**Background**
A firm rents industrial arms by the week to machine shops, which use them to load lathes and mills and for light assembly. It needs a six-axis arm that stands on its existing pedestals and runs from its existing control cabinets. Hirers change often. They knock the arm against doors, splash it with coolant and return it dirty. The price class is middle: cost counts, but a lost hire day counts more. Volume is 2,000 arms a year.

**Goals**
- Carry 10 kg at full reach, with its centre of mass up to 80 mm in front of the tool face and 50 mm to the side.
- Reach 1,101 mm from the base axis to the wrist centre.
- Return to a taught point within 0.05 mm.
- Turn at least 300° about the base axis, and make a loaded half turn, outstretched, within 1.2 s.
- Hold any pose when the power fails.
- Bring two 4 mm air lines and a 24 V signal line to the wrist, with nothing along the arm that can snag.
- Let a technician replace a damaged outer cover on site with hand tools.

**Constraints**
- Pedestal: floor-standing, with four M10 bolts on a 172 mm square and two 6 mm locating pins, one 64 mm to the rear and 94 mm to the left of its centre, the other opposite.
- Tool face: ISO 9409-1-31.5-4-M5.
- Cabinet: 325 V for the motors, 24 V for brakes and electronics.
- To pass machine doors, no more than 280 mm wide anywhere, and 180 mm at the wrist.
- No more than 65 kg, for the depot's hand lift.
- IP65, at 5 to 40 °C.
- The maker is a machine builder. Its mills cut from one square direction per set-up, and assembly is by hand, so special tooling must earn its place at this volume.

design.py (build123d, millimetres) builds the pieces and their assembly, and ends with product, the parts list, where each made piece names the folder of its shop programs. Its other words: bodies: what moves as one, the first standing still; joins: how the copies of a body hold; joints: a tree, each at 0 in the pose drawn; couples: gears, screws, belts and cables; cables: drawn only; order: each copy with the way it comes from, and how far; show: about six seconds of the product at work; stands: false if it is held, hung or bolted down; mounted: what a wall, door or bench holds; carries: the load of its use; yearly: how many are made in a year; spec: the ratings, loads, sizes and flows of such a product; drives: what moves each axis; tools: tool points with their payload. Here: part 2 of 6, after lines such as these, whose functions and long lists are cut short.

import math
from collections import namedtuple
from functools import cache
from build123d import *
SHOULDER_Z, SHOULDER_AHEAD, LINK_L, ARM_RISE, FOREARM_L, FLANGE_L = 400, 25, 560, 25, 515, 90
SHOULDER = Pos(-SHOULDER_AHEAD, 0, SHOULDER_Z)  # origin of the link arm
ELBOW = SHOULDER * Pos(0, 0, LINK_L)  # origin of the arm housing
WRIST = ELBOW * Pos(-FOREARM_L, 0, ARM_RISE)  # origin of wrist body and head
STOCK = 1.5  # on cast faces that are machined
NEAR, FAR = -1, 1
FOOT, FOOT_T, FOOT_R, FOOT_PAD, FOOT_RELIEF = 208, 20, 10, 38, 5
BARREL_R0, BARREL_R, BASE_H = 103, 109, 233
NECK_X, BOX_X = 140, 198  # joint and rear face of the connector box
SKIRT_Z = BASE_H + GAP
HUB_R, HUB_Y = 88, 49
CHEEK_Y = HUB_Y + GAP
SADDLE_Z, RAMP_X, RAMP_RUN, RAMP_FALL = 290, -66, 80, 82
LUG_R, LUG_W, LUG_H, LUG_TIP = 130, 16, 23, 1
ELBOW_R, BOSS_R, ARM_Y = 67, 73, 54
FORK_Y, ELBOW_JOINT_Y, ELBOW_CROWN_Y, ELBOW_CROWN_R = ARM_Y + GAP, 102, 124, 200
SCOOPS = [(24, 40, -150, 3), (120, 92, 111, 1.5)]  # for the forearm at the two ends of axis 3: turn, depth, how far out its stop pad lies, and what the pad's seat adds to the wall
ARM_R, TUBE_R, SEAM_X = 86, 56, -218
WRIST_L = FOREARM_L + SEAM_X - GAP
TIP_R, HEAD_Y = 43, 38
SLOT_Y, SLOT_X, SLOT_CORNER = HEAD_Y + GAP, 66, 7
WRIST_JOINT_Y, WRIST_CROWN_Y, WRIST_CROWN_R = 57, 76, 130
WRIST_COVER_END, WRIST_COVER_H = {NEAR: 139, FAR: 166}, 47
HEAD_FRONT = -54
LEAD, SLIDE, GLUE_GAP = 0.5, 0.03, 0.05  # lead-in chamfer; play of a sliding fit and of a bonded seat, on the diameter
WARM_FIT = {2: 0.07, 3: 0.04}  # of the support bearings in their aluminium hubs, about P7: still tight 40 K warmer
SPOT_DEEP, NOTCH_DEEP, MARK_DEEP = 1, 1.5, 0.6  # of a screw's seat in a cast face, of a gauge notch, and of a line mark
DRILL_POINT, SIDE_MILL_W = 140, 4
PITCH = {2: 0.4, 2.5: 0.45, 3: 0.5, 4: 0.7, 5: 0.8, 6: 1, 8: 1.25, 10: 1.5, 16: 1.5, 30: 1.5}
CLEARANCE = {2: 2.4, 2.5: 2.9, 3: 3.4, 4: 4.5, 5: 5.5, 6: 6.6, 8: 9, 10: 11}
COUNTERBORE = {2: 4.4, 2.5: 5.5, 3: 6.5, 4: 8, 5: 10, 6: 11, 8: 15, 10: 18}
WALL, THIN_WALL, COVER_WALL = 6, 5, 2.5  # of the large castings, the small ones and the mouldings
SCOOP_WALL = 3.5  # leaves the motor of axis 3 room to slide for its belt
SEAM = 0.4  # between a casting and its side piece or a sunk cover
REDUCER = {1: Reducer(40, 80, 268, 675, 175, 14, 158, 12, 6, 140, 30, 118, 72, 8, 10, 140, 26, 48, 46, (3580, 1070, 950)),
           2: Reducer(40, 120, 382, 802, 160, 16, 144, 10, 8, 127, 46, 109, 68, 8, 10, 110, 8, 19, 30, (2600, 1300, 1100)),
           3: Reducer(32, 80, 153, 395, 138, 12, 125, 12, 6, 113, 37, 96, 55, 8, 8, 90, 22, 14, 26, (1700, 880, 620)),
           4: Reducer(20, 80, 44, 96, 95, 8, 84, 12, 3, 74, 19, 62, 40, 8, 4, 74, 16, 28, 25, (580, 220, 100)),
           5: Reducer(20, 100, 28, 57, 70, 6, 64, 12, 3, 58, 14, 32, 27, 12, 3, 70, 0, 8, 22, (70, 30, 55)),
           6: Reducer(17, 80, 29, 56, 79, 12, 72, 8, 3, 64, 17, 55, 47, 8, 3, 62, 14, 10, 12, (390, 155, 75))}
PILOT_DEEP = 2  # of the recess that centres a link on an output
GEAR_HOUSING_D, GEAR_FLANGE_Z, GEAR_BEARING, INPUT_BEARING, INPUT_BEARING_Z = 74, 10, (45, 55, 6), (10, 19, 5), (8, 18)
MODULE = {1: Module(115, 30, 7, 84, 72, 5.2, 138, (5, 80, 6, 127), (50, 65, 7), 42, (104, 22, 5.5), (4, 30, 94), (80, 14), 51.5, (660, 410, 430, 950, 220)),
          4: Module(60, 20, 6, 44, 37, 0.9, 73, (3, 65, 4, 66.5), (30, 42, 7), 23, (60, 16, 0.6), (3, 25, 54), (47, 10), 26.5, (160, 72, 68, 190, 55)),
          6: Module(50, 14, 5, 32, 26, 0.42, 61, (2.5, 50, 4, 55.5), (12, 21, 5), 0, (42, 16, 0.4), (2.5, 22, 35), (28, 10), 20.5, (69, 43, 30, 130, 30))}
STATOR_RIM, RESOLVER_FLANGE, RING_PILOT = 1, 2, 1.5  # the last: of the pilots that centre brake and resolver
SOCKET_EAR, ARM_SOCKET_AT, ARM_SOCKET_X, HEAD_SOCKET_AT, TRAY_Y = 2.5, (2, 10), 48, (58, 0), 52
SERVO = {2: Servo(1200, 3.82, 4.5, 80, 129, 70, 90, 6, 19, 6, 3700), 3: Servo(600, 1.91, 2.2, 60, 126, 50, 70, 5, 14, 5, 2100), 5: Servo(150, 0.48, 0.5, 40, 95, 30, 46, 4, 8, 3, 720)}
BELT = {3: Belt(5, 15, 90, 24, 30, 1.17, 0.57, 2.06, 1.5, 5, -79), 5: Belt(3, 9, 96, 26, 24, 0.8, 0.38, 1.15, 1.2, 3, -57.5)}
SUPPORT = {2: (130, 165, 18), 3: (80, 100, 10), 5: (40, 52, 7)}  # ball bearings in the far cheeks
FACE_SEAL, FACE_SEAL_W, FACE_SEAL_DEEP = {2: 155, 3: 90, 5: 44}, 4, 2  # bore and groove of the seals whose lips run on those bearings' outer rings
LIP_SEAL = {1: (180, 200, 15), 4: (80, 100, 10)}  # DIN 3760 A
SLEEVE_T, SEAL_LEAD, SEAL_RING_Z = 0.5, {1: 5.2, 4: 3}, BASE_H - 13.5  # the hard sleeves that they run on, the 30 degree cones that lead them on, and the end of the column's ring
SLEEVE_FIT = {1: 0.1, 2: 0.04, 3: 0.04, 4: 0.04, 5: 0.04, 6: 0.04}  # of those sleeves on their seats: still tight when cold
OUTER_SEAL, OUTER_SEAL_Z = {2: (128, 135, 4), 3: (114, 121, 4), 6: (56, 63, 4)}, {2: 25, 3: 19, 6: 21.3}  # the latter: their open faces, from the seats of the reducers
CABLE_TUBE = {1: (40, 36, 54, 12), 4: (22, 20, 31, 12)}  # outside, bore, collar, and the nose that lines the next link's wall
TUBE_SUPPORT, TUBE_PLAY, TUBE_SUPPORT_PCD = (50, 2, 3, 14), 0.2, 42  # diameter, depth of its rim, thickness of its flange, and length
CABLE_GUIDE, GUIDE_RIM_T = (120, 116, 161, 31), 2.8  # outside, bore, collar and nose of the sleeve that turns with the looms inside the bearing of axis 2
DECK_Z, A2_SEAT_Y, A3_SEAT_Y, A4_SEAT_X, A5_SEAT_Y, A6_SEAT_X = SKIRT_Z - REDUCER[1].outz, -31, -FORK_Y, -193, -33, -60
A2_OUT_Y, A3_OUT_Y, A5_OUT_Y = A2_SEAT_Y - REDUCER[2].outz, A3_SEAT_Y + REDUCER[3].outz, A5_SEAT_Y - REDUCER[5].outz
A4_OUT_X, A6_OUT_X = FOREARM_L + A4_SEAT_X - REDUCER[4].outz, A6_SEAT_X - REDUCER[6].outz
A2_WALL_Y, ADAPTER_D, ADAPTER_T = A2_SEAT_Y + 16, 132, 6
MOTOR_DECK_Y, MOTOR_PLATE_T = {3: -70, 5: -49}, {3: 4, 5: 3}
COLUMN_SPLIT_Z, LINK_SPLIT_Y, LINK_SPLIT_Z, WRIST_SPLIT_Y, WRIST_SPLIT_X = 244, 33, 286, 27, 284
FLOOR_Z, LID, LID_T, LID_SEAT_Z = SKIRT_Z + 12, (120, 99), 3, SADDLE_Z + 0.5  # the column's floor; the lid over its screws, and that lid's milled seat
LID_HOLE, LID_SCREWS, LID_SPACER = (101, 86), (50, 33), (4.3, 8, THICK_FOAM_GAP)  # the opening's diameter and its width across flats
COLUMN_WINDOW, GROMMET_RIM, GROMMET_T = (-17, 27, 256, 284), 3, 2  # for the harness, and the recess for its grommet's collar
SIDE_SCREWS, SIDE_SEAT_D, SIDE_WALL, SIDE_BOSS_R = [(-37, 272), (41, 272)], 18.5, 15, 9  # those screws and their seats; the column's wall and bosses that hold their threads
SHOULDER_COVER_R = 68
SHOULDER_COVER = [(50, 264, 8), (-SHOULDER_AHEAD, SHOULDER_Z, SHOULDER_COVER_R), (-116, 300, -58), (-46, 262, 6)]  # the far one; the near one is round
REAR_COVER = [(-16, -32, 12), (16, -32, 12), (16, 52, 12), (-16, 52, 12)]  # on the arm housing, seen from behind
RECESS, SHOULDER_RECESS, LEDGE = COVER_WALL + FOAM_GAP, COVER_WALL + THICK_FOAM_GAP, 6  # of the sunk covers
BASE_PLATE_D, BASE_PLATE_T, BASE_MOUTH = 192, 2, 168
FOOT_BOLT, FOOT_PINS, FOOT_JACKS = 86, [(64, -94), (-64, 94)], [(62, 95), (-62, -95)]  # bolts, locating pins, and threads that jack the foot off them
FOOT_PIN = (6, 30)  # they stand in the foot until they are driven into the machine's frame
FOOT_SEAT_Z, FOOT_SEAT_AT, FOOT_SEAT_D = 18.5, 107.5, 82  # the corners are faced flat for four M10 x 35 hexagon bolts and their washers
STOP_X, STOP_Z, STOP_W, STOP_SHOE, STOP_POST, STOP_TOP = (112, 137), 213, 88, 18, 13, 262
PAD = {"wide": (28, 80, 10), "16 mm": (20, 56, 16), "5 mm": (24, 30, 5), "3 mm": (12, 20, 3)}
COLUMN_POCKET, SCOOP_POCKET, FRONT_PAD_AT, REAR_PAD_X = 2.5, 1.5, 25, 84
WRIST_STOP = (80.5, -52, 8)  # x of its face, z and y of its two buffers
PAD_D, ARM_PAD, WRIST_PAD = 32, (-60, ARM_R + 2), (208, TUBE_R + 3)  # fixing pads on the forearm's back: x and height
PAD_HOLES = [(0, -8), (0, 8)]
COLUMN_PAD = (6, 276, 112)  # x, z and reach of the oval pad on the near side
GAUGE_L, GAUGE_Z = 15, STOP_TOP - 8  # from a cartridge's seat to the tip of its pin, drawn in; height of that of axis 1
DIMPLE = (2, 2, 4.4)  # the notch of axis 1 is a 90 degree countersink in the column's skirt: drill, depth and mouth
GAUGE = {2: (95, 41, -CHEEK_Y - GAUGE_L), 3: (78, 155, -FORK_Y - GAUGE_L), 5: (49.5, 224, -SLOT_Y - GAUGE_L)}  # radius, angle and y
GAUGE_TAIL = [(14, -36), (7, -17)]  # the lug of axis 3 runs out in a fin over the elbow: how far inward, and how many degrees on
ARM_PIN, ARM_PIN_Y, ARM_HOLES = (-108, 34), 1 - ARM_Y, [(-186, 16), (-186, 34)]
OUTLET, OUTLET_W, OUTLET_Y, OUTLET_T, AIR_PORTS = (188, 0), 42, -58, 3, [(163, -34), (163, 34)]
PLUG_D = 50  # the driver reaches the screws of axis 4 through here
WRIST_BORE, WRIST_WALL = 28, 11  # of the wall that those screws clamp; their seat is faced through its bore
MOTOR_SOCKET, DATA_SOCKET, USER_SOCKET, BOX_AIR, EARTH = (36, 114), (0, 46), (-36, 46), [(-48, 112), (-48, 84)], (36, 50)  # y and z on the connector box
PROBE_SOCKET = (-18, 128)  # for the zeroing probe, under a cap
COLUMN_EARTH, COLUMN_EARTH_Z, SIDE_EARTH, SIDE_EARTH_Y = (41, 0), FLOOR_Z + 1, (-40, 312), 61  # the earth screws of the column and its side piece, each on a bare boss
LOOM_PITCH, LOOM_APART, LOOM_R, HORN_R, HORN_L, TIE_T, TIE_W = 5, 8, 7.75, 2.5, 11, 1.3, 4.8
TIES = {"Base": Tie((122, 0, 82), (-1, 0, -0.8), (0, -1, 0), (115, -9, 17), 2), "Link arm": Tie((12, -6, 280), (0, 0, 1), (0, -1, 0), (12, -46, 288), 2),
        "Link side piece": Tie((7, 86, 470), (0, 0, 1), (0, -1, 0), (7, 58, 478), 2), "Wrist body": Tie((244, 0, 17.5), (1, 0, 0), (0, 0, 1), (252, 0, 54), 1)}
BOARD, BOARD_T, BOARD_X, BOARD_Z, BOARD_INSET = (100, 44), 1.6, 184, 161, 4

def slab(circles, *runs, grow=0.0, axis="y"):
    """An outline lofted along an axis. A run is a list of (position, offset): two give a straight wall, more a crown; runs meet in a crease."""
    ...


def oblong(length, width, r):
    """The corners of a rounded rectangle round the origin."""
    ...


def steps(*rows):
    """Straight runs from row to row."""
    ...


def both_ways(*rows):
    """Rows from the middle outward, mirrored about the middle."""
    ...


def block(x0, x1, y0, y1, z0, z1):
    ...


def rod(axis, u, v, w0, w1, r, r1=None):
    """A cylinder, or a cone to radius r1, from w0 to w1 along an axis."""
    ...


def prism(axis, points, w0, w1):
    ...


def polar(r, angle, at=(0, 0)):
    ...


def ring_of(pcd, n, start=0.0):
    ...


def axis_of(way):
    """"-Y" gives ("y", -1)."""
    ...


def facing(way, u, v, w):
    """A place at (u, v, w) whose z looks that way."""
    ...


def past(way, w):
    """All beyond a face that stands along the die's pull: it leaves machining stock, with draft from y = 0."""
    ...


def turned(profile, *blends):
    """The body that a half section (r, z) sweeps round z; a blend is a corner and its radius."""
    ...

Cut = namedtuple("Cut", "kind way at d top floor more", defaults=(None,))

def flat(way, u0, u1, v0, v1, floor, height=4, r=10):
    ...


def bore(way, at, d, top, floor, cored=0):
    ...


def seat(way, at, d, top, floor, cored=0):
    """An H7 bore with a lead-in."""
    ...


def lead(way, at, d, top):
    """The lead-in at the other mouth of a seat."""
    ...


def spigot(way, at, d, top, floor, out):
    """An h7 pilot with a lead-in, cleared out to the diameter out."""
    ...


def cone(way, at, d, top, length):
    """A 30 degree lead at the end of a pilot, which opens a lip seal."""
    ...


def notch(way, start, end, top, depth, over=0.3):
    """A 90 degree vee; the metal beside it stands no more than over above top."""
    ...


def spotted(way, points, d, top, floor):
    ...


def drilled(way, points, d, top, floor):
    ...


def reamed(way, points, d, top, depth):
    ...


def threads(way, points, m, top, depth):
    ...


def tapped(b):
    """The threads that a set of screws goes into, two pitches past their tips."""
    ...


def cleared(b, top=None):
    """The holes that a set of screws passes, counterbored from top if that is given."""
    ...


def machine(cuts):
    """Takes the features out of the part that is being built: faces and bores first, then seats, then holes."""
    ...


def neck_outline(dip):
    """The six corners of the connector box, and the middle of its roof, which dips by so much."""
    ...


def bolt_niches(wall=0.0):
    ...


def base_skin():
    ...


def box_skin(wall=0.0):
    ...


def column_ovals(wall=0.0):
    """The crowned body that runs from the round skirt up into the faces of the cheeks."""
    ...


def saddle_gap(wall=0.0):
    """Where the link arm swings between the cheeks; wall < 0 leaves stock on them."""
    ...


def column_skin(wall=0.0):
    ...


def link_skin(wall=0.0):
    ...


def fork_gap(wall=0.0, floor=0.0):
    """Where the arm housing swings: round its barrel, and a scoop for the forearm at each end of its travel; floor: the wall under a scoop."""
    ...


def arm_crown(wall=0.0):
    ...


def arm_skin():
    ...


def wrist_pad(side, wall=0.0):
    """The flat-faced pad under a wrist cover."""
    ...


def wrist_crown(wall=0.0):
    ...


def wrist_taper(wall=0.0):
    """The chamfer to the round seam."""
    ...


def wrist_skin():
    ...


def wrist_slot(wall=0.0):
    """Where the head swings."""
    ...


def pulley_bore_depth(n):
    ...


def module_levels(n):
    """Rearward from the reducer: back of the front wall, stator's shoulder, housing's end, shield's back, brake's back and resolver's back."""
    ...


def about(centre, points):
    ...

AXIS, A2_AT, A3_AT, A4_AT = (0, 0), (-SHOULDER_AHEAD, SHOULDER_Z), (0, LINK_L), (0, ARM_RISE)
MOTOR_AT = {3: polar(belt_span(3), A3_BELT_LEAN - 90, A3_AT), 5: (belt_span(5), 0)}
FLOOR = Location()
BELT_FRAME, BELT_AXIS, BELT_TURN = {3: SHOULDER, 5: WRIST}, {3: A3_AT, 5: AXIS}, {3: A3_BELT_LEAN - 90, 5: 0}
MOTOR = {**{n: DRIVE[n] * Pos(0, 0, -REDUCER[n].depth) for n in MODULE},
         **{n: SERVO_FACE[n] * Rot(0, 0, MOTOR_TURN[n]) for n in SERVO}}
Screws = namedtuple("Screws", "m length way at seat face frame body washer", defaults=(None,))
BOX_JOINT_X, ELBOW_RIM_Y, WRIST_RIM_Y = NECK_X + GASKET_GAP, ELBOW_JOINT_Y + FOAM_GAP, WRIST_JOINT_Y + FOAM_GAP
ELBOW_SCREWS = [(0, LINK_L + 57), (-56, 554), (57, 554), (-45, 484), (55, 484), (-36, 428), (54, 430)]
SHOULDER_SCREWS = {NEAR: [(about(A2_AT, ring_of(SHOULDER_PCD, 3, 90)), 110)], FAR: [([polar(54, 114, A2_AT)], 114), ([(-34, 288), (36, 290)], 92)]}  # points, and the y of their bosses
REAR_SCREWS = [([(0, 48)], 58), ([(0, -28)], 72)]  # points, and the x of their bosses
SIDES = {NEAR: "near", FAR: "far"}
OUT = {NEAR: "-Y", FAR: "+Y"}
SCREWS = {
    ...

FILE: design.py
    "tube support": Screws(2.5, 8, "-Z", ring_of(TUBE_SUPPORT_PCD, 3), module_levels(4)[5] - TUBE_SUPPORT[2], module_levels(4)[5], MOTOR[4], "arm housing"),
    "wrist pad": Screws(4, 6, "+Z", about((WRIST_PAD[0], 0), PAD_HOLES), WRIST_PAD[1], WRIST_PAD[1], WRIST, "wrist"),
}
for n, body in ((1, "base"), (4, "arm housing"), (6, "head")):
    (m, length, count, pcd), (*_, shield, brake, _) = MODULE[n].tie, module_levels(n)
    SCREWS[f"tie {n}"] = Screws(m, length, "-Z", ring_of(pcd, count, 180 / count), shield, 0, MOTOR[n], body)
    m, length, pcd = MODULE[n].brake_screw
    SCREWS[f"brake {n}"] = Screws(m, length, "-Z", ring_of(pcd, 3, 60), brake - RESOLVER_FLANGE, shield, MOTOR[n], body)
for n, b in BELT.items():
    for part, at, body in (("motor", MOTOR_AT[n], f"rotor {n}"), ("reducer", BELT_AXIS[n], f"input {n}")):
        end = b.y - pulley_bore_depth(n)
        SCREWS[f"{part} pulley {n}"] = Screws(b.m, 2 * b.m + 2, "-Y", [at], end - 3, end, BELT_FRAME[n], body)
for side, name in SIDES.items():
    end = WRIST_COVER_END[side] - 17
    points = [(-TIP_R + 5.5, 0), *[(x, s * z) for x, z in ((18, TIP_R - 6), ((end + 18) / 2, TIP_R - 4), (end, WRIST_COVER_H - 7)) for s in (-1, 1)]]
    SCREWS[f"{name} elbow cover"] = Screws(4, 12, OUT[side], ELBOW_SCREWS, side * (ELBOW_RIM_Y + 3), side * ELBOW_JOINT_Y, SHOULDER, "link arm")
    SCREWS[f"{name} wrist cover"] = Screws(3, 8, OUT[side], points, side * (WRIST_RIM_Y + 2.5), side * WRIST_JOINT_Y, WRIST, "wrist")
    for k, (points, y) in enumerate(SHOULDER_SCREWS[side]):
        SCREWS[f"{name} shoulder cover {k}"] = Screws(4, 10, OUT[side], points, side * (y + 3), side * y, FLOOR, "column", "NYLON M4")
for k, (points, x) in enumerate(REAR_SCREWS):
    SCREWS[f"rear cover {k}"] = Screws(4, 10, "+X", points, x + 3, x, ELBOW, "arm housing", "NYLON M4")

# Dowels: diameter, length, the way they are pressed in from, points, the joint face at their middle, frame, and the piece that they are pressed into.
# A reducer's flange and output are centred by their pilots, and a side piece by its bearing: each has one diamond pin, which is relieved toward the axis and only keeps it from turning.
Dowels = namedtuple("Dowels", "d length way at face frame host toward", defaults=(None,))
STOP_PINS = [(sum(STOP_X) / 2, y) for y in (-17, 17)]  # a round dowel takes the blow; the other is relieved toward it
EAR_PINS = [(0, -35), (0, 35)]  # the lower clocks the ear plate on its reducer, the upper the head on the ear plate
FLANGE_PINS = {**{n: [(-REDUCER[n].pcd / 2, 0)] for n in (1, 2, 3, 4)}, 5: [polar(REDUCER[5].pcd / 2, 75)], 6: EAR_PINS[1:]}
OUTPUT_PINS = {n: [(-r.opcd / 2, 0)] for n, r in REDUCER.items()}
DOWELS = {"column side": Dowels(6, 10, "+Y", [(60, 262)], CHEEK_Y, FLOOR, "Column", A2_AT),
          "link side": Dowels(6, 10, "+Y", [(-19, 345)], LINK_SPLIT_Y, SHOULDER, "Link arm", A3_AT),
          "wrist side": Dowels(4, 10, "+Y", [(245, 42)], WRIST_SPLIT_Y, WRIST, "Wrist body", AXIS),
          "stop": Dowels(8, 14, "+Z", STOP_PINS[:1], STOP_Z, FLOOR, "Base"),
          "stop turn": Dowels(8, 14, "+Z", STOP_PINS[1:], STOP_Z, FLOOR, "Base", STOP_PINS[0]),
          "flange 1": Dowels(6, 12, "+Z", FLANGE_PINS[1], DECK_Z, FLOOR, "Base", AXIS),
          "flange 2": Dowels(6, 12, "-Y", FLANGE_PINS[2], A2_SEAT_Y, SHOULDER, "Link arm", AXIS),
          "flange 3": Dowels(6, 12, "+Y", about(A3_AT, FLANGE_PINS[3]), A3_SEAT_Y, SHOULDER, "Link arm", A3_AT),
          "flange 4": Dowels(3, 8, "-X", about(A4_AT, FLANGE_PINS[4]), A4_SEAT_X, ELBOW, "Arm housing", A4_AT),
          "flange 5": Dowels(3, 8, "-Y", FLANGE_PINS[5], A5_SEAT_Y, WRIST, "Head", AXIS),
          "flange 6": Dowels(3, 8, "+X", EAR_PINS[:1], A6_SEAT_X, WRIST, "Axis 6 circular spline", AXIS),
          "ears": Dowels(3, 12, "+X", EAR_PINS[1:], HEAD_FRONT, WRIST, "Ear plate", AXIS),
          "output 1": Dowels(8, 14, "+Z", OUTPUT_PINS[1], SKIRT_Z, FLOOR, "Axis 1 flexspline", AXIS),
          "output 2": Dowels(8, 14, "-Y", about(A2_AT, OUTPUT_PINS[2]), A2_OUT_Y, FLOOR, "Axis 2 flexspline", A2_AT),
          "output 3": Dowels(6, 12, "+Y", OUTPUT_PINS[3], A3_OUT_Y, ELBOW, "Axis 3 flexspline", AXIS),
          "output 4": Dowels(4, 10, "-X", OUTPUT_PINS[4], A4_OUT_X, WRIST, "Axis 4 flexspline", AXIS),
          "output 5": Dowels(2, 8, "-Y", OUTPUT_PINS[5], A5_OUT_Y, WRIST, "Axis 5 flexspline", AXIS),
          "output 6": Dowels(3, 8, "-X", OUTPUT_PINS[6], A6_OUT_X, WRIST, "Axis 6 flexspline", AXIS)}


def dowel_holes(name, way):
    pins = DOWELS[name]
    return reamed(way, pins.at, pins.d, pins.face, pins.length / 2 + 0.5)


def faced(b, d):
    """The seats for a set of screws in a cast face."""
    return spotted(b.way, b.at, d, b.seat + axis_of(b.way)[1] * (SPOT_DEEP + 1), b.seat)


def seal_groove(n, way, at, face):
    return Cut("round", way, [at], FACE_SEAL[n], face, face - axis_of(way)[1] * FACE_SEAL_DEEP, FACE_SEAL[n] + 2 * FACE_SEAL_W)


def sleeve_seat(n):
    return LIP_SEAL[n][0] - 2 * SLEEVE_T + SLEEVE_FIT[n]


def tie_place(host):
    """z runs with the looms, x points to the horn."""
    tie = TIES[host]
    return Location(Plane(tie.at, x_dir=tie.side, z_dir=tie.heading))


def horn_section():
    return [(LOOM_R + HORN_R, -HORN_R, HORN_R), (LOOM_R + HORN_R, HORN_R, HORN_R)]


def gauge_at(n, centre):
    return polar(*GAUGE[n][:2], centre)


# The floors of the stop pads' pockets, on the column and in the link arm
RAMP_SLOPE = math.degrees(math.atan2(RAMP_FALL, RAMP_RUN))
COLUMN_STOPS = {"wide": Location((RAMP_X, 0, SADDLE_Z), (0, -RAMP_SLOPE, 0)) * Pos(-FRONT_PAD_AT, 0, -COLUMN_POCKET), "16 mm": Pos(REAR_PAD_X, 0, SADDLE_Z - COLUMN_POCKET)}
SCOOP_STOPS = [Location((0, 0, LINK_L), (0, turn, 0)) * Location((deep - rise, 0, out), (0, -90, 0)) for turn, deep, out, rise in SCOOPS]


# ================================================================ castings: the body that the die forms, less its sand cores, then machined
def cast(outside, cores):
    with BuildPart() as casting:
        add(outside)
        for core in cores:
            add(core, mode=Mode.SUBTRACT)
    return casting.part


def posts(axis, points, w0, w1, r):
    return [rod(axis, u, v, w0, w1, r) for u, v in points]


def horn(host):
    """A tongue beside the looms, with a knob that keeps the tie on, and the post that carries it."""
    place, x, r = tie_place(host), LOOM_R + HORN_R + 1.2, HORN_R + 1
    head, foot = (place * Pos(x, 0, HORN_L - 3)).position, Vector(TIES[host].foot)
    with BuildPart() as tongue:
        add([slab(horn_section(), [(1 - HORN_L, 0), (HORN_L + 2, 0)], axis="z").moved(place), rod("z", x, 0, -HORN_L, 5 - HORN_L, r).moved(place)])
        add(Solid.make_cone(r - 0.2, r + 0.04 * (foot - head).length, (foot - head).length, Plane(head, z_dir=foot - head)))
    return tongue.part


def gauge_lug(n, centre, y0):
    """The lug that carries a zeroing cartridge, beside the turning seam."""
    r, angle, y1 = GAUGE[n]
    size = 6.5 if n == 5 else 8
    tail = GAUGE_TAIL if n == 3 else [(2.2 * size, -13)]
    circles = [(*polar(r - inward, angle + turn, centre), size) for inward, turn in ((0, 0), (2.2 * size, 13), *tail)]
    return slab(circles, [(y0, 0.4), (y1 - STOCK, -0.4)])


def gauge_cuts(n, centre):
    at, y = [gauge_at(n, centre)], GAUGE[n][2]
    return [spotted("-Y", at, 10, y - 3, y), threads("-Y", at, 5, y, 7), drilled("-Y", at, 5 - PITCH[5], y, y + GAUGE_L + 0.5)]


def gauge_notch(n, y):
    """Under the cartridge of axis n, in the link that turns past it."""
    r, angle, _ = GAUGE[n]
    return notch("-Y", polar(r - 2, angle), polar(r + 2, angle), y, NOTCH_DEEP)


def seam_mark(x, way, z):
    """Half of the line mark of axis 4, on top of the seam."""
    return notch("+Z", (x - way, 0), (x + 2 * way, 0), z, MARK_DEEP, 3.4)


def pad_cuts(x, z):
    """A fixing pad on the forearm's back, with two threads for the user's brackets."""
    return [flat("+Z", x - 26, x + 26, -26, 26, z), tapped(SCREWS["wrist pad"]._replace(at=about((x, 0), PAD_HOLES), seat=z, face=z))]


def pad_pocket(name, place):
    length, width, _ = PAD[name]
    return slab(oblong(length, width, 3), [(0, 0.3), (6, 0.8)], axis="z").moved(place)


def pad_backing(name, place, z0, z1, margin):
    """The metal round and under a stop pad's pocket."""
    length, width, _ = PAD[name]
    return slab(oblong(length + 2 * margin[0], width + 2 * margin[1], 6), [(z0, 0), (z1, 0)], axis="z").moved(place)


# ---------------------------------------------------------------- base
@cache
def base_outside():
    return base_skin()


@cache
def base_cores():
    deck = DECK_Z - 17
    with BuildPart() as core:
        add(turned([(0, -20), (BASE_MOUTH / 2, -20), (BASE_MOUTH / 2, FOOT_T + 1), (BARREL_R0 - 11, FOOT_T + 1), (BARREL_R0 - 7, FOOT_T + 6), (BARREL_R - 8.5, deck - 5), (BARREL_R - 13, deck),
                    (REDUCER[1].pilot / 2 - STOCK, deck), (REDUCER[1].pilot / 2 - STOCK, DECK_Z + STOCK), (LIP_SEAL[1][1] / 2 - 3.5, DECK_Z + STOCK), (LIP_SEAL[1][1] / 2 - 3.5, BASE_H + 20), (0, BASE_H + 20)]))
        neck = slab(neck_outline(-1), [(40, -2.5), (NECK_X + 20, 0.4)], grow=-WALL - 1, axis="x") - rod("z", 0, 0, deck - 8, 300, BARREL_R + 2) - block(0, BARREL_R0 + 2, -99, 99, 0, FOOT_T + 8)
        neck -= [block(0, 300, -STOP_W / 2, STOP_W / 2, STOP_Z - 17, 300), *posts("x", SCREWS["box"].at, NECK_X - 22, 300, 7), *bolt_niches(THIN_WALL)]
        add(neck - [rod("x", y * 1.09, z + (z - 100) * 0.08, NECK_X - 22, 300, 6) for y, z in SCREWS["box"].at])
        add(horn("Base"), mode=Mode.SUBTRACT)
    return [core.part]


def base_cuts():
    half, seal, free = FOOT / 2 + 12, LIP_SEAL[1], FOOT / 2 - FOOT_PAD
    bolts = [(x * FOOT_BOLT, y * FOOT_BOLT) for x in (-1, 1) for y in (-1, 1)]
    plate = SCREWS["base plate"]
    return [flat("-Z", -half, half, -half, half, 0), flat("-Z", -free, free, -half, half, FOOT_RELIEF, 6), flat("-Z", -half, half, -free, free, FOOT_RELIEF, 6),
            bore("-Z", AXIS, BASE_PLATE_D + 1, -1, plate.face, BASE_MOUTH), tapped(plate),
            drilled("-Z", bolts, CLEARANCE[10], 0, FOOT_T + 3), reamed("-Z", FOOT_PINS, FOOT_PIN[0], 0, FOOT_T + 6), threads("-Z", FOOT_JACKS, 6, 0, FOOT_T + 6),
            Cut("under", "-Z", [(x * FOOT_SEAT_AT, y * FOOT_SEAT_AT) for x in (-1, 1) for y in (-1, 1)], FOOT_SEAT_D, FOOT_SEAT_Z, FOOT_SEAT_Z + SIDE_MILL_W),
            dowel_holes("flange 1", "+Z"), dowel_holes("stop", "+Z"), dowel_holes("stop turn", "+Z"),
            flat("+Z", -half - 6, half + 6, -half - 6, half + 6, BASE_H), seat("+Z", AXIS, seal[1], BASE_H, BASE_H - seal[2], seal[1] - 7),
            bore("+Z", AXIS, seal[1] - 4, BASE_H, DECK_Z, REDUCER[1].pilot - 3), seat("+Z", AXIS, REDUCER[1].pilot, DECK_Z, DECK_Z - 18.5, REDUCER[1].pilot - 3), tapped(SCREWS["flange 1"]),
            flat("+Z", STOP_X[0] - 1, STOP_X[1] + 14, -STOP_W / 2 - 14, STOP_W / 2 + 14, STOP_Z), tapped(SCREWS["stop"]),
            flat("+X", -110, 110, 0, 224, NECK_X), tapped(SCREWS["box"])]


def make_base():
    with BuildPart() as base:
        add(cast(base_outside(), base_cores()))
        machine(base_cuts())
    return base.part


# ---------------------------------------------------------------- connector box
@cache
def box_room():
    with BuildPart() as room:
        add(box_skin(THIN_WALL))
        for y, z in SCREWS["box"].at:  # posts for the long screws, tied to the corners
            add(slab([(y, z, 7.5), (y * 1.2, z + (z - 100) * 0.18, 8)], [(NECK_X - 9, -0.8), (BOX_X, 1)], axis="x"), mode=Mode.SUBTRACT)
        add([rod("x", y, z, BOARD_X - STOCK, BOX_X, 4, 4.8) for y, z in SCREWS["board"].at] + [rod("x", *EARTH, BOARD_X - STOCK, BOX_X, 6, 6.8)], mode=Mode.SUBTRACT)
        add([rod("x", y, z, BOX_X - THIN_WALL - 3.5, BOX_X, 3.6, 4.2) for y, z in SCREWS["motor socket"].at], mode=Mode.SUBTRACT)  # keep the bulkhead's threads blind
    return room.part


def box_cuts():
    board = SCREWS["board"]
    return [flat("-X", -110, 110, 0, 224, BOX_JOINT_X), spotted("-X", board.at, 10, BOARD_X - 3, BOARD_X), tapped(board), spotted("-X", [EARTH], 14, BOARD_X - 3, BOARD_X), tapped(SCREWS["earth"]),
            flat("+X", -110, 110, 0, 224, BOX_X), *cleared(SCREWS["box"], BOX_X), bore("+X", MOTOR_SOCKET, 50, BOX_X, BOX_X - 6), tapped(SCREWS["motor socket"]),
            threads("+X", [DATA_SOCKET, USER_SOCKET, PROBE_SOCKET], 16, BOX_X, 9), threads("+X", BOX_AIR, 10, BOX_X, 8)]


def make_connector_box():
    with BuildPart() as box:
        add(cast(box_skin(), [box_room()]))
        machine(box_cuts())
    return box.part


# ---------------------------------------------------------------- column and its side piece
def cover_zone(side, grow):
    """The outline of a shoulder cover, through the cheek."""
    if side == NEAR:
        return rod("y", *A2_AT, -100, -140, SHOULDER_COVER_R + grow - 0.6, SHOULDER_COVER_R + grow + 0.6)
    return slab(SHOULDER_COVER, [(76, -1), (140, 1)], grow=grow)


@cache
def column_body():
    """Skirt and both cheeks, with the recesses for their covers."""
    with BuildPart() as body:
        add(column_skin())
        for side in SIDES:
            add(cover_zone(side, SEAM) - column_ovals(SHOULDER_RECESS), mode=Mode.SUBTRACT)
    return body.part


def column_window(r=8, rim=0):
    x0, x1, z0, z1 = (v + way * rim for v, way in zip(COLUMN_WINDOW, (-1, 1, -1, 1)))
    return [(x0 + r, z0 + r, r), (x1 - r, z0 + r, r), (x1 - r, z1 - r, r), (x0 + r, z1 - r, r)]


@cache
def column_room():
    r = REDUCER[2]
    with BuildPart() as room:
        add(column_skin(WALL))
        add([cover_zone(side, -LEDGE) for side in SIDES])
        add([saddle_gap(WALL + 1), block(-200, 200, -200, 200, 0, FLOOR_Z)], mode=Mode.SUBTRACT)
        add(block(-200, 200, CHEEK_Y - SIDE_WALL, CHEEK_Y + 9, 0, SADDLE_Z) - (rod("z", 0, 0, FLOOR_Z, SADDLE_Z, CHEEK_Y + 1) & block(-99, 99, 0, LID_HOLE[1] / 2 + 0.5, 0, 600)), mode=Mode.SUBTRACT)  # joint of the side piece
        add(block(-200, 200, CHEEK_Y, 200, 0, COLUMN_SPLIT_Z + WALL), mode=Mode.SUBTRACT)
        add([rod("y", *A2_AT, -CHEEK_Y, A2_OUT_Y - 12, r.nose / 2 + 7), rod("y", *A2_AT, -CHEEK_Y, -CHEEK_Y - 16, HUB_R)], mode=Mode.SUBTRACT)  # cup for the axis 2 output
        for side in SIDES:  # lugs for the covers' screws
            for points, y in SHOULDER_SCREWS[side]:
                add(to_wall(points, lambda p: A2_AT if p[1] > SADDLE_Z else (0, p[1]), 6.5, side * (y - 12), side * (y + STOCK), 44), mode=Mode.SUBTRACT)
        add(slab(column_window(), [(20, 0), (CHEEK_Y + 14, 0)]))
        add(posts("z", SCREWS["lid"].at, SADDLE_Z - 12, SADDLE_Z, 5), mode=Mode.SUBTRACT)  # keep the lid's threads blind
        add([pad_backing(name, place, -WALL - 2, 0, (15, 4)) for name, place in COLUMN_STOPS.items()], mode=Mode.SUBTRACT)
        add([rod("y", *SIDE_EARTH, CHEEK_Y, SIDE_EARTH_Y + SPOT_DEEP, 7.5, 6.5), rod("z", *COLUMN_EARTH, FLOOR_Z - 1, COLUMN_EARTH_Z + SPOT_DEEP, 6, 5.5)], mode=Mode.SUBTRACT)
    return room.part

def stop_lug():
    """On the skirt's front; it meets the buffers of the stop block."""
    side = [(-BARREL_R + 12, SKIRT_Z, 2), (-BARREL_R + 12, SKIRT_Z + LUG_H, 2), (-LUG_R + 2, SKIRT_Z + LUG_TIP, 2), (-LUG_R + 2, SKIRT_Z, 2)]
    return slab(side, *steps(*both_ways((0, 0.3), (LUG_W / 2 - 1, 0), (LUG_W / 2, -0.9))))


@cache
def column_outside():
    x, z, reach = COLUMN_PAD
    with BuildPart() as outside:
        add(column_body())
        add(past("-Z", SKIRT_Z), mode=Mode.SUBTRACT)
        add([stop_lug(), slab([(x - 15, z, 10), (x + 15, z, 10)], [(-100, 1), (-reach - STOCK, 0)])])
        add(rod("z", 0, 0, SEAL_RING_Z - 4.5, SKIRT_Z + 2, LIP_SEAL[1][0] / 2 + STOCK) - past("-Z", SEAL_RING_Z))  # carries the lip seal's sleeve
        add(gauge_lug(2, A2_AT, -CHEEK_Y + STOCK))
        add(slab([(*gauge_at(2, A2_AT), 10), (*polar(66, GAUGE[2][1], A2_AT), 33)], *steps(*both_ways((0, 1), (CHEEK_Y - STOCK, 0)))))  # print of the gap's core
    return outside.part


@cache
def column_cores():
    r = REDUCER[2]
    with BuildPart() as gap:
        add(saddle_gap(-STOCK))
        add(stop_lug(), mode=Mode.SUBTRACT)
        add(block(-200, 200, CHEEK_Y + STOCK, 200, COLUMN_SPLIT_Z + STOCK, 600))
        add(block(-200, 200, 0, 200, SADDLE_Z, 600))
        add(block(-LID[0] / 2 - 2, LID[0] / 2 + 2, -CHEEK_Y, CHEEK_Y + STOCK, SADDLE_Z - 1, LID_SEAT_Z + STOCK), mode=Mode.SUBTRACT)  # stock on the lid's seat
        add([pad_pocket(name, place) for name, place in COLUMN_STOPS.items()])
        add(turned([(0, 0), (r.od / 2 - 2, 0), (r.od / 2 - 2, 14.5), (r.nose / 2 - 0.5, 14.5), (r.nose / 2 - 0.5, 33.5), (20, 33.5), (20, 55), (0, 55)]).moved(facing("-Y", *A2_AT, -40)))
    with BuildPart() as inside:
        add(column_room())
        add(block(-200, 200, CHEEK_Y + 5, 200, 0, 600), mode=Mode.SUBTRACT)
        add(rod("z", 0, 0, FLOOR_Z + 9, SADDLE_Z + 4, LID_HOLE[0] / 2) & block(-99, 99, -LID_HOLE[1] / 2, LID_HOLE[1] / 2, 0, 600))  # the way to the output's screws
        add(posts("y", SIDE_SCREWS, CHEEK_Y - SIDE_WALL, CHEEK_Y, SIDE_BOSS_R), mode=Mode.SUBTRACT)  # keep the side piece's threads whole beside that way
        add([rod("z", 0, 0, 200, FLOOR_Z + 4, CABLE_TUBE[1][0] / 2 + 1), rod("z", 0, 0, 200, SKIRT_Z - PILOT_DEEP - STOCK, LIP_SEAL[1][0] / 2 - 7)])
    return [inside.part, gap.part]


def shoulder_cover_cuts(side):
    sets = [SCREWS[f"{SIDES[side]} shoulder cover {k}"] for k in range(len(SHOULDER_SCREWS[side]))]
    return [cut for b in sets for cut in (spotted(b.way, b.at, 14, b.face + side * 3, b.face), tapped(b))]


def column_cuts():
    r1, r2, seal, ring = REDUCER[1], REDUCER[2], LIP_SEAL[1][0], SEAL_RING_Z
    out1, out2, (x, z, reach), (x0, x1, z0, z1) = SCREWS["output 1"], SCREWS["output 2"], COLUMN_PAD, COLUMN_WINDOW
    return [spigot("-Z", AXIS, sleeve_seat(1), ring, SKIRT_Z, 2 * LUG_R + 6), cone("-Z", AXIS, sleeve_seat(1), ring, SEAL_LEAD[1]),
            bore("-Z", AXIS, seal - 11, ring - 1, SKIRT_Z - PILOT_DEEP, r1.outd - 20), seat("-Z", AXIS, r1.outd, SKIRT_Z - PILOT_DEEP, SKIRT_Z, CABLE_TUBE[1][0]),
            bore("-Z", AXIS, CABLE_TUBE[1][2] + 0.2, SKIRT_Z - 1, SKIRT_Z + 2, CABLE_TUBE[1][0]), drilled("-Z", out1.at, CLEARANCE[out1.m], SKIRT_Z, FLOOR_Z + 0.5),
            dowel_holes("output 1", "-Z"), faced(out1, COUNTERBORE[out1.m]), spotted("+Z", [COLUMN_EARTH], 13, COLUMN_EARTH_Z + 2, COLUMN_EARTH_Z), tapped(SCREWS["column earth"]),
            flat("+Y", -130, 130, COLUMN_SPLIT_Z, SADDLE_Z + 12, CHEEK_Y, 70), tapped(SCREWS["column side"]), dowel_holes("column side", "+Y"),
            flat("+Y", x0 - GROMMET_RIM, x1 + GROMMET_RIM, z0 - GROMMET_RIM, z1 + GROMMET_RIM, CHEEK_Y - GROMMET_T),
            flat("+Y", -LID[0] / 2 - 14, LID[0] / 2 + 14, LID_SEAT_Z, LID_SEAT_Z + 20.5, -CHEEK_Y, 2 * CHEEK_Y + 2),  # the lid's seat, with the side of the cutter
            flat("+Y", -135, 135, LID_SEAT_Z, 510, -CHEEK_Y, 3), bore("+Y", A2_AT, r2.od - 1, -CHEEK_Y + 1, -CHEEK_Y - 6, r2.nose - 1),
            bore("+Y", A2_AT, r2.nose + 2, -CHEEK_Y, A2_OUT_Y + PILOT_DEEP, r2.outd - 20), seat("+Y", A2_AT, r2.outd, A2_OUT_Y + PILOT_DEEP, A2_OUT_Y, 40),
            seat("+Y", A2_AT, OUTER_SEAL[2][1], A2_SEAT_Y - OUTER_SEAL_Z[2], A2_SEAT_Y - OUTER_SEAL_Z[2] - OUTER_SEAL[2][2], r2.nose - 1),
            faced(out2, 22), *cleared(out2), dowel_holes("output 2", "+Y"), *shoulder_cover_cuts(NEAR), *gauge_cuts(2, A2_AT), tapped(SCREWS["lid"]),
            flat("-Y", x - 38, x + 38, z - 22, z + 22, -reach), threads("-Y", [(x - 10, z), (x + 10, z)], 4, -reach, 6)]


def make_column():
    with BuildPart() as column:
        add(cast(column_outside(), column_cores()))
        machine(column_cuts())
        d, deep, mouth = DIMPLE  # the zero mark of axis 1
        section = [(0, -deep - d / 2 / math.tan(math.radians(59))), (d / 2, -deep), (d / 2, (d - mouth) / 2), (mouth / 2, 0), (mouth / 2, 1), (0, 1)]
        add(facing("+X", 0, GAUGE_Z, BARREL_R) * turned(section), mode=Mode.SUBTRACT, clean=False)
    return column.part


@cache
def column_side_outside():
    with BuildPart() as outside:
        add(column_body())
        add(block(-200, 200, CHEEK_Y - STOCK, 200, 0, 600), mode=Mode.INTERSECT)
        add(prism("x", [(40, COLUMN_SPLIT_Z - 2), (140, COLUMN_SPLIT_Z), (140, 0), (40, 0)], -200, 200), mode=Mode.SUBTRACT)
        add(rod("y", *A2_AT, CHEEK_Y, HUB_Y - SUPPORT[2][2] - STOCK, SUPPORT[2][0] / 2 + 4, SUPPORT[2][0] / 2 + STOCK))
    return outside.part


@cache
def column_side_cores():
    with BuildPart() as core:
        add(column_room())
        add(block(-200, 200, CHEEK_Y - 10, 200, 0, 600), mode=Mode.INTERSECT)
        add(block(-200, 200, 0, CHEEK_Y + 9, 0, SADDLE_Z) - block(*COLUMN_WINDOW[:2], 0, 99, *COLUMN_WINDOW[2:]), mode=Mode.SUBTRACT)
        add(rod("y", *A2_AT, 15, CHEEK_Y + 12, CABLE_GUIDE[0] / 2 - 0.5))
    return [core.part]


def column_side_cuts():
    d, _, width = SUPPORT[2]
    return [Cut("round", "-Y", [A2_AT], d + 10, HUB_Y - 2, CHEEK_Y, 400), spigot("-Y", A2_AT, d - SLIDE, HUB_Y - width, CHEEK_Y, d + 12), dowel_holes("column side", "-Y"),
            seal_groove(2, "-Y", A2_AT, CHEEK_Y), bore("-Y", A2_AT, CABLE_GUIDE[0] + 2, HUB_Y - width, CHEEK_Y + WALL + 2),
            spotted("+Y", [SIDE_EARTH], 16, SIDE_EARTH_Y + 3, SIDE_EARTH_Y), tapped(SCREWS["side earth"]), faced(SCREWS["column side"], SIDE_SEAT_D),
            *cleared(SCREWS["column side"]), *shoulder_cover_cuts(FAR), flat("-Y", -120, 120, COLUMN_SPLIT_Z - 24, COLUMN_SPLIT_Z + SEAM, BARREL_R + 1, 64)]


def make_column_side_piece():
    with BuildPart() as side:
        add(cast(column_side_outside(), column_side_cores()))
        machine(column_side_cuts())
    return side.part


# ---------------------------------------------------------------- link arm and its side piece
def elbow_boss(side):
    return rod("y", *A3_AT, side * (FORK_Y - STOCK), side * 88, BOSS_R + 0.5, ELBOW_R - 1.5)


def to_wall(points, middle, r, y0, y1, reach=14):
    """Bosses at those points, each with a web out to the wall, away from the middle that the function gives."""
    webs = []
    for p in points:
        c = middle(p)
        webs.append(slab([(*p, r), (*polar(reach, math.degrees(math.atan2(p[1] - c[1], p[0] - c[0])), p), r + 1)], [(y0, 0), (y1, 0)]))
    return webs


@cache
def link_room():
    middle = lambda p: (10, min(p[1], LINK_L))
    with BuildPart() as room:
        add(link_skin(WALL))
        add(fork_gap(WALL, SCOOP_WALL), mode=Mode.SUBTRACT)
        add([rod("y", *AXIS, -60, A2_WALL_Y + STOCK, HUB_R + 2), rod("y", *AXIS, HUB_Y - SUPPORT[2][2] - GUIDE_RIM_T - 4, 60, HUB_R - 3)], mode=Mode.SUBTRACT)  # walls of the hub
        add(to_wall(SCREWS["flange 2"].at, lambda p: AXIS, 7, A2_SEAT_Y, A2_WALL_Y + 7), mode=Mode.SUBTRACT)  # keep the reducer's threads blind
        add([rod("y", *A3_AT, -50, A3_SEAT_Y - 17, BOSS_R), block(-80, 80, MOTOR_DECK_Y[3] - STOCK, -FORK_Y - 1, 446, 486)], mode=Mode.SUBTRACT)  # seats of reducer and motor plate
        for side in SIDES:
            add(to_wall(ELBOW_SCREWS, middle, 5.5, side * (ELBOW_JOINT_Y - 15), side * 130), mode=Mode.SUBTRACT)
        add(to_wall(SCREWS["link side"].at[:3], middle, 8, LINK_SPLIT_Y - 19, 84, 22), mode=Mode.SUBTRACT)
        add(to_wall([SCREWS["link side"].at[3], *DOWELS["link side"].at], middle, 6, LINK_SPLIT_Y - 19, LINK_SPLIT_Y + 9), mode=Mode.SUBTRACT)
        add(block(-80, 80, LINK_SPLIT_Y - 6, 60, LINK_SPLIT_Z - 7, LINK_SPLIT_Z + 6), mode=Mode.SUBTRACT)
        add([horn("Link arm"), horn("Link side piece")], mode=Mode.SUBTRACT)
    return room.part


@cache
def link_outside():
    with BuildPart() as outside:
        add(link_skin())
        add([elbow_boss(NEAR), gauge_lug(3, A3_AT, -FORK_Y + STOCK)])
        add(slab([(*gauge_at(2, AXIS), 5), (*polar(5, 194, gauge_at(2, AXIS)), 5)], [(0, 0.7), (-HUB_Y - STOCK, -0.2)]))  # carries the notch of axis 2
        add([rod("y", *A3_AT, 0, side * (FORK_Y - STOCK), BOSS_R + 17, BOSS_R + 16) for side in SIDES])  # print of the gap's core
    return outside.part


@cache
def link_cores():
    r2, r3 = REDUCER[2], REDUCER[3]
    with BuildPart() as gap:
        add(fork_gap())
        add(rod("y", *A3_AT, -FORK_Y - 1, -FORK_Y + STOCK, BOSS_R + 20), mode=Mode.SUBTRACT)  # stock on the reducer's seat
        add([pad_backing("5 mm", place, -6, SCOOP_POCKET, (12, 17)) - pad_pocket("5 mm", place) for place in SCOOP_STOPS], mode=Mode.SUBTRACT)  # the stop pads' seats bridge the scoops
        add(block(-200, 200, LINK_SPLIT_Y + STOCK, 200, LINK_SPLIT_Z + STOCK, 800))
    with BuildPart() as inside:
        add(link_room())
        add(block(-200, 200, LINK_SPLIT_Y + 4, 200, LINK_SPLIT_Z, 800), mode=Mode.SUBTRACT)
        add([rod("y", *AXIS, -70, A2_SEAT_Y - STOCK, r2.od / 2 - 1), rod("y", *AXIS, -40, 0, r2.pilot / 2 - STOCK), rod("y", *AXIS, 0, 70, SUPPORT[2][1] / 2 - 4)])
        add(rod("y", *A3_AT, -90, -FORK_Y + 3, r3.pilot / 2 - STOCK))
    return [inside.part, gap.part]


def link_cuts():
    r2, r3, (_, outer, width) = REDUCER[2], REDUCER[3], SUPPORT[2]
    return [flat("-Y", -85, 85, 335, 645, -ELBOW_JOINT_Y), tapped(SCREWS["near elbow cover"]), flat("-Y", -26, 44, 438, 494, MOTOR_DECK_Y[3], 3, 5), tapped(SCREWS["plate 3"]), *gauge_cuts(3, A3_AT),
            bore("-Y", AXIS, r2.od + 1, -HUB_Y - 1, A2_SEAT_Y, r2.pilot - 3), lead("-Y", AXIS, r2.pilot, A2_SEAT_Y), tapped(SCREWS["flange 2"]),
            dowel_holes("flange 2", "-Y"), dowel_holes("flange 3", "+Y"), spotted("-Y", [gauge_at(2, AXIS)], 22, -HUB_Y - 3, -HUB_Y - 0.3), gauge_notch(2, -HUB_Y - 0.3),
            bore("+Y", AXIS, CABLE_GUIDE[2] + 0.4, HUB_Y, HUB_Y - width - GUIDE_RIM_T, outer - 8), seat("+Y", AXIS, outer - WARM_FIT[2], HUB_Y, HUB_Y - width, outer - 8), bore("+Y", AXIS, ADAPTER_D + 1, A2_WALL_Y + 8, A2_WALL_Y, r2.pilot - 3),
            seat("+Y", AXIS, r2.pilot, A2_WALL_Y, A2_SEAT_Y - 2, r2.pilot - 3), tapped(SCREWS["adapter"]),
            flat("+Y", -70, 85, LINK_SPLIT_Z, 480, LINK_SPLIT_Y, 22), tapped(SCREWS["link side"]), dowel_holes("link side", "+Y"),
            bore("+Y", A3_AT, 2 * BOSS_R + 42, A3_SEAT_Y + 3, A3_SEAT_Y, r3.pilot - 3), seat("+Y", A3_AT, r3.pilot, A3_SEAT_Y, A3_SEAT_Y - 19, r3.pilot - 3), tapped(SCREWS["flange 3"])]


def make_link_arm():
    with BuildPart() as link:
        add(cast(link_outside(), link_cores()))
        machine(link_cuts())
    return link.part


@cache
def link_side_outside():
    with BuildPart() as outside:
        add(link_skin())
        add([elbow_boss(FAR), rod("y", *A3_AT, LINK_SPLIT_Y - 5, FORK_Y - STOCK, BOSS_R + 1.5, BOSS_R + 0.5)])
        add(prism("x", [(LINK_SPLIT_Y - STOCK, LINK_SPLIT_Z - 1.5), (130, LINK_SPLIT_Z + 1), (130, 700), (LINK_SPLIT_Y - STOCK, 700)], -150, 150), mode=Mode.INTERSECT)
    return outside.part


@cache
def link_side_cores():
    d, _, width = SUPPORT[3]
    with BuildPart() as gap:
        add(fork_gap())
        add([rod("y", *A3_AT, FORK_Y - STOCK, FORK_Y + 1, BOSS_R + 3), rod("y", *A3_AT, ARM_Y - width - STOCK, FORK_Y, d / 2 + 3)], mode=Mode.SUBTRACT)  # stock on face and spigot
    with BuildPart() as inside:
        add(link_room())
        add(block(-200, 200, LINK_SPLIT_Y - 10, 200, LINK_SPLIT_Z + 3, 800), mode=Mode.INTERSECT)
        add(rod("y", *A3_AT, ARM_Y - width - 3, 70, d / 2 - 6))
    return [inside.part, gap.part]


def link_side_cuts():
    d, _, width = SUPPORT[3]
    return [flat("-Y", -70, 85, LINK_SPLIT_Z - 14, 480, LINK_SPLIT_Y), dowel_holes("link side", "-Y"),
            spigot("-Y", A3_AT, d - SLIDE, ARM_Y - width, FORK_Y, d + 12), Cut("round", "-Y", [A3_AT], d + 5, ARM_Y - 2, FORK_Y, 2 * BOSS_R + 10), seal_groove(3, "-Y", A3_AT, FORK_Y),
            flat("+Y", -85, 85, 335, 645, ELBOW_JOINT_Y), tapped(SCREWS["far elbow cover"]), *cleared(SCREWS["link side"], 84),
            flat("-Y", -50, 85, LINK_SPLIT_Z - 24, LINK_SPLIT_Z + SEAM, HUB_Y + 2, 24)]


@cache
def make_link_side_piece():
    with BuildPart() as side:
        add(cast(link_side_outside(), link_side_cores()))
        machine(link_side_cuts())
    return side.part


# ---------------------------------------------------------------- arm housing
def rear_zone(grow):
    """The outline of the rear cover, through the barrel."""
    return slab(REAR_COVER, [(30, -1), (110, 1)], grow=grow, axis="x")


@cache
def arm_outside():
    with BuildPart() as outside:
        add(arm_skin())
        add(rod("z", ARM_PAD[0], 0, ARM_R - 14, ARM_PAD[1] + 4, PAD_D / 2 + 1, PAD_D / 2 - 1) - past("+Z", ARM_PAD[1] - 0.7))
    return outside.part


@cache
def arm_cores():
    r3, r4 = REDUCER[3], REDUCER[4]
    with BuildPart() as core:
        add(arm_crown(THIN_WALL + 1))
        add(rear_zone(-LEDGE) - rod("y", *AXIS, -60, 60, ARM_R - 14))
        add(block(-400, A4_SEAT_X + 10, -99, 99, -99, 150), mode=Mode.SUBTRACT)  # deck of axis 4
        add([rod("y", *AXIS, -60, A3_SEAT_Y + 28, BOSS_R + 1), rod("y", *AXIS, -60, A3_OUT_Y + 10, r3.nose / 2 + 6.5), rod("y", *AXIS, ARM_Y - SUPPORT[3][2] - 4, 60, SUPPORT[3][1] / 2 + 7)], mode=Mode.SUBTRACT)
        add([rod("z", ARM_PAD[0], 0, ARM_PAD[1] - 11, 100, 14), *posts("y", [ARM_PIN, *ARM_HOLES], -60, -ARM_Y + 12, 6)], mode=Mode.SUBTRACT)
        for (points, x), z in zip(REAR_SCREWS, (72, -52)):  # lugs for the rear cover
            add(slab([(*points[0], 6.5), (0, z, 7)], [(x - 14, 0), (x + STOCK, 0)], axis="x"), mode=Mode.SUBTRACT)
        for y, z in SCREWS["socket 4"].at:  # lugs for the socket of axis 4, on the reducer's cup
            add(slab([(y, z, 4), (A3_OUT_Y + 6, z, 3)], [(ARM_SOCKET_X - 10, 0), (ARM_SOCKET_X + STOCK, 0)], axis="x"), mode=Mode.SUBTRACT)
        add([rod("y", *AXIS, -75, A3_SEAT_Y + 17.5, r3.od / 2 - 1), rod("y", *AXIS, -50, A3_OUT_Y - PILOT_DEEP - STOCK, r3.nose / 2 - 0.5), rod("y", *AXIS, -30, 0, 15), rod("y", *AXIS, 20, 75, SUPPORT[3][1] / 2 - 3.5)])
        add([rod("x", *A4_AT, SEAM_X - 20, A4_SEAT_X - STOCK, r4.od / 2 - 1), rod("x", *A4_AT, A4_SEAT_X - 5, A4_SEAT_X + 14, r4.pilot / 2 - STOCK)])
    return [core.part, rear_zone(SEAM) - arm_crown(RECESS)]


def arm_cuts():
    r3, r4, (_, outer, width), seal = REDUCER[3], REDUCER[4], SUPPORT[3], LIP_SEAL[4]
    rear = [cut for k in (0, 1) for b in [SCREWS[f"rear cover {k}"]] for cut in (spotted("+X", b.at, 14, b.face + 3, b.face), tapped(b))]
    return [bore("-Y", AXIS, 2 * BOSS_R + 6, -ARM_Y - 3, -ARM_Y, r3.od - 2), bore("-Y", AXIS, r3.od + 1.5, -ARM_Y - 1, A3_SEAT_Y + 19, r3.nose - 1),
            bore("-Y", AXIS, r3.nose + 2, A3_SEAT_Y + 17, A3_OUT_Y - PILOT_DEEP, r3.outd - 20), seat("-Y", AXIS, r3.outd, A3_OUT_Y - PILOT_DEEP, A3_OUT_Y, 30),
            seat("-Y", AXIS, OUTER_SEAL[3][1], A3_SEAT_Y + OUTER_SEAL_Z[3], A3_SEAT_Y + OUTER_SEAL_Z[3] + OUTER_SEAL[3][2], r3.nose - 1),
            spotted("-Y", [ARM_PIN], 10, -ARM_Y - 1, ARM_PIN_Y), threads("-Y", [ARM_PIN], 5, ARM_PIN_Y, 7), threads("-Y", ARM_HOLES, 4, -ARM_Y - 1, 7),
            bore("+Y", AXIS, 2 * BOSS_R + 6, ARM_Y + 3, ARM_Y, outer - 7), seat("+Y", AXIS, outer - WARM_FIT[3], ARM_Y, ARM_Y - width, outer - 7), faced(SCREWS["output 3"], 17), *cleared(SCREWS["output 3"]),
            dowel_holes("output 3", "-Y"), dowel_holes("flange 4", "-X"), gauge_notch(3, -ARM_Y), seam_mark(SEAM_X, 1, ARM_RISE + TUBE_R - 0.6),
            flat("-X", -70, 70, ARM_RISE - 70, ARM_RISE + 70, SEAM_X), seat("-X", A4_AT, seal[1], SEAM_X, SEAM_X + seal[2], r4.od - 2), bore("-X", A4_AT, r4.od + 1, SEAM_X, A4_SEAT_X, r4.pilot - 3),
            seat("-X", A4_AT, r4.pilot, A4_SEAT_X, A4_SEAT_X + 12, r4.pilot - 3), tapped(SCREWS["flange 4"]), *rear, *pad_cuts(*ARM_PAD),
            spotted("+X", SCREWS["socket 4"].at, 10, ARM_SOCKET_X + 3, ARM_SOCKET_X), tapped(SCREWS["socket 4"])]


def make_arm_housing():
    with BuildPart() as arm:
        add(cast(arm_outside(), arm_cores()))
        machine(arm_cuts())
    return arm.part


# ---------------------------------------------------------------- wrist body and its side piece
@cache
def wrist_room():
    motor, half = MOTOR_AT[5][0], SERVO[5].side / 2
    with BuildPart() as room:
        add(wrist_crown(THIN_WALL))
        add(wrist_taper(THIN_WALL), mode=Mode.INTERSECT)
        add(wrist_pad(FAR, THIN_WALL) - block(-99, 300, 0, 30, -99, 99))
        add([wrist_slot(THIN_WALL), block(A4_OUT_X - WRIST_WALL, 500, -99, 99, -99, 99)], mode=Mode.SUBTRACT)
        add([block(-99, WRIST_COVER_END[NEAR] + 3, -99, -SLOT_Y - 1, -99, 99), block(-99, 215, -99, -48, -99, 99)], mode=Mode.SUBTRACT)  # deck of the motor, wall of the outlets
        add(wrist_pad(NEAR, THIN_WALL) - block(-99, 300, MOTOR_DECK_Y[5] - STOCK, 0, -99, 99) - rod("y", *AXIS, -99, 0, TIP_R - 3))
        add([rod("y", *AXIS, 30, TRAY_Y + STOCK, SUPPORT[5][1] / 2 + 5), rod("z", WRIST_PAD[0], 0, WRIST_PAD[1] - 11, 100, 14), *posts("y", AIR_PORTS, -70, -42, 9)], mode=Mode.SUBTRACT)
        for side, name in SIDES.items():
            add(to_wall(SCREWS[f"{name} wrist cover"].at, lambda p: (max(p[0], 0), 0), 4.8, side * (SLOT_Y + 2), side * 80, 8), mode=Mode.SUBTRACT)
        add(to_wall(SCREWS["wrist side"].at[:4], lambda p: (p[0], 0), 6, WRIST_SPLIT_Y - 14, 60), mode=Mode.SUBTRACT)
        add(to_wall(SCREWS["wrist side"].at[4:] + DOWELS["wrist side"].at, lambda p: (p[0], 0), 5.5, WRIST_SPLIT_Y - 14, WRIST_SPLIT_Y + 9, 20), mode=Mode.SUBTRACT)
        add(block(SLOT_X, WRIST_STOP[0] + 13, -WRIST_STOP[2] - 6, WRIST_STOP[2] + 6, -99, WRIST_STOP[1] + 6), mode=Mode.SUBTRACT)  # keeps the buffers' threads blind
        add(block(WRIST_SPLIT_X - 6, 400, WRIST_SPLIT_Y - 5, 99, -99, 99), mode=Mode.SUBTRACT)  # the joint face runs on under the side piece's end
        add([*posts("y", SCREWS["socket 6"].at, SLOT_Y + 2, TRAY_Y + STOCK, 4.5), *posts("y", SCREWS["wrist seam"].at, WRIST_SPLIT_Y - 14, SLOT_Y, 5)], mode=Mode.SUBTRACT)
        add(slab([(motor + u * (half - 1), v * (half - 2.5), 4) for u, v in ((-1, -1), (1, -1), (1, 1), (-1, 1))], [(-60, 0), (-30, 0)]))  # the motor goes in here
        add(horn("Wrist body"), mode=Mode.SUBTRACT)
    return room.part


@cache
def wrist_outside():
    (x, z, y), half = WRIST_STOP, OUTLET_W / 2 - 3
    with BuildPart() as outside:
        add(wrist_skin())
        add(rod("x", *AXIS, WRIST_L - 2, WRIST_L + 16, LIP_SEAL[4][0] / 2 + STOCK) - past("+X", A4_OUT_X + PILOT_DEEP))  # carries the lip seal's sleeve
        add(rod("z", WRIST_PAD[0], 0, TUBE_R - 10, WRIST_PAD[1] + 4, PAD_D / 2 + 1, PAD_D / 2 - 1) - past("+Z", WRIST_PAD[1] - 0.7))
        add(slab([(OUTLET[0] + u * half, v * half, 5) for u, v in ((-1, -1), (1, -1), (1, 1), (-1, 1))], [(-44, 1), (OUTLET_Y - STOCK, 0)]))
        add([rod("y", *p, -32, OUTLET_Y + 3 - STOCK, 12, 10.5) for p in AIR_PORTS])
        add(slab([(x + 1, z - 6, 2), (x + 12, z - 6, 2), (x + 30, -50, 2), (x + 1, -48, 2)], *steps(*both_ways((0, 0.4), (y + 7, 0)))))  # carries the buffers of axis 5
        add(gauge_lug(5, AXIS, -SLOT_Y + 1))
        add([slab([(*gauge_at(5, AXIS), 7), (*polar(25, GAUGE[5][1]), 18)], [(0, 1), (side * (SLOT_Y - 1), 0)]) for side in SIDES])  # print of the slot's core
    return outside.part


@cache
def wrist_cores():
    r = REDUCER[5]
    with BuildPart() as gap:
        add(wrist_slot())
        add(block(-200, WRIST_SPLIT_X - STOCK, WRIST_SPLIT_Y + STOCK, 200, -99, 99))
        r0, r1, r2 = r.hollow / 2 + 2, GEAR_BEARING[0] / 2 + 3, r.nose / 2 + 2  # round the journal of the head's near bearing
        z0, z1, bore_r = r.outz - STOCK, r.outz + GEAR_BEARING[2] - STOCK, INPUT_BEARING[1] / 2 - 2.5
        add(turned([(0, 0), (GEAR_HOUSING_D / 2 - 1, 0), (GEAR_HOUSING_D / 2 - 1, z0), (r2, z0), (r2, z1), (r1, z1), (r1, z0), (r0, z0), (r0, INPUT_BEARING_Z[0] - STOCK),
                    (bore_r, INPUT_BEARING_Z[0] - STOCK), (bore_r, 30), (0, 30)]).moved(facing("-Y", *AXIS, A5_SEAT_Y)))
    with BuildPart() as inside:
        add(wrist_room())
        add(block(-200, 400, WRIST_SPLIT_Y + 4, 200, -99, 99), mode=Mode.SUBTRACT)
        add([rod("x", *AXIS, WRIST_L - 20, WRIST_L + 30, CABLE_TUBE[4][0] / 2 + 1), rod("x", *AXIS, WRIST_SPLIT_X - 12, A4_OUT_X - WRIST_WALL, PLUG_D / 2 - 0.5)])
    return [inside.part, gap.part]
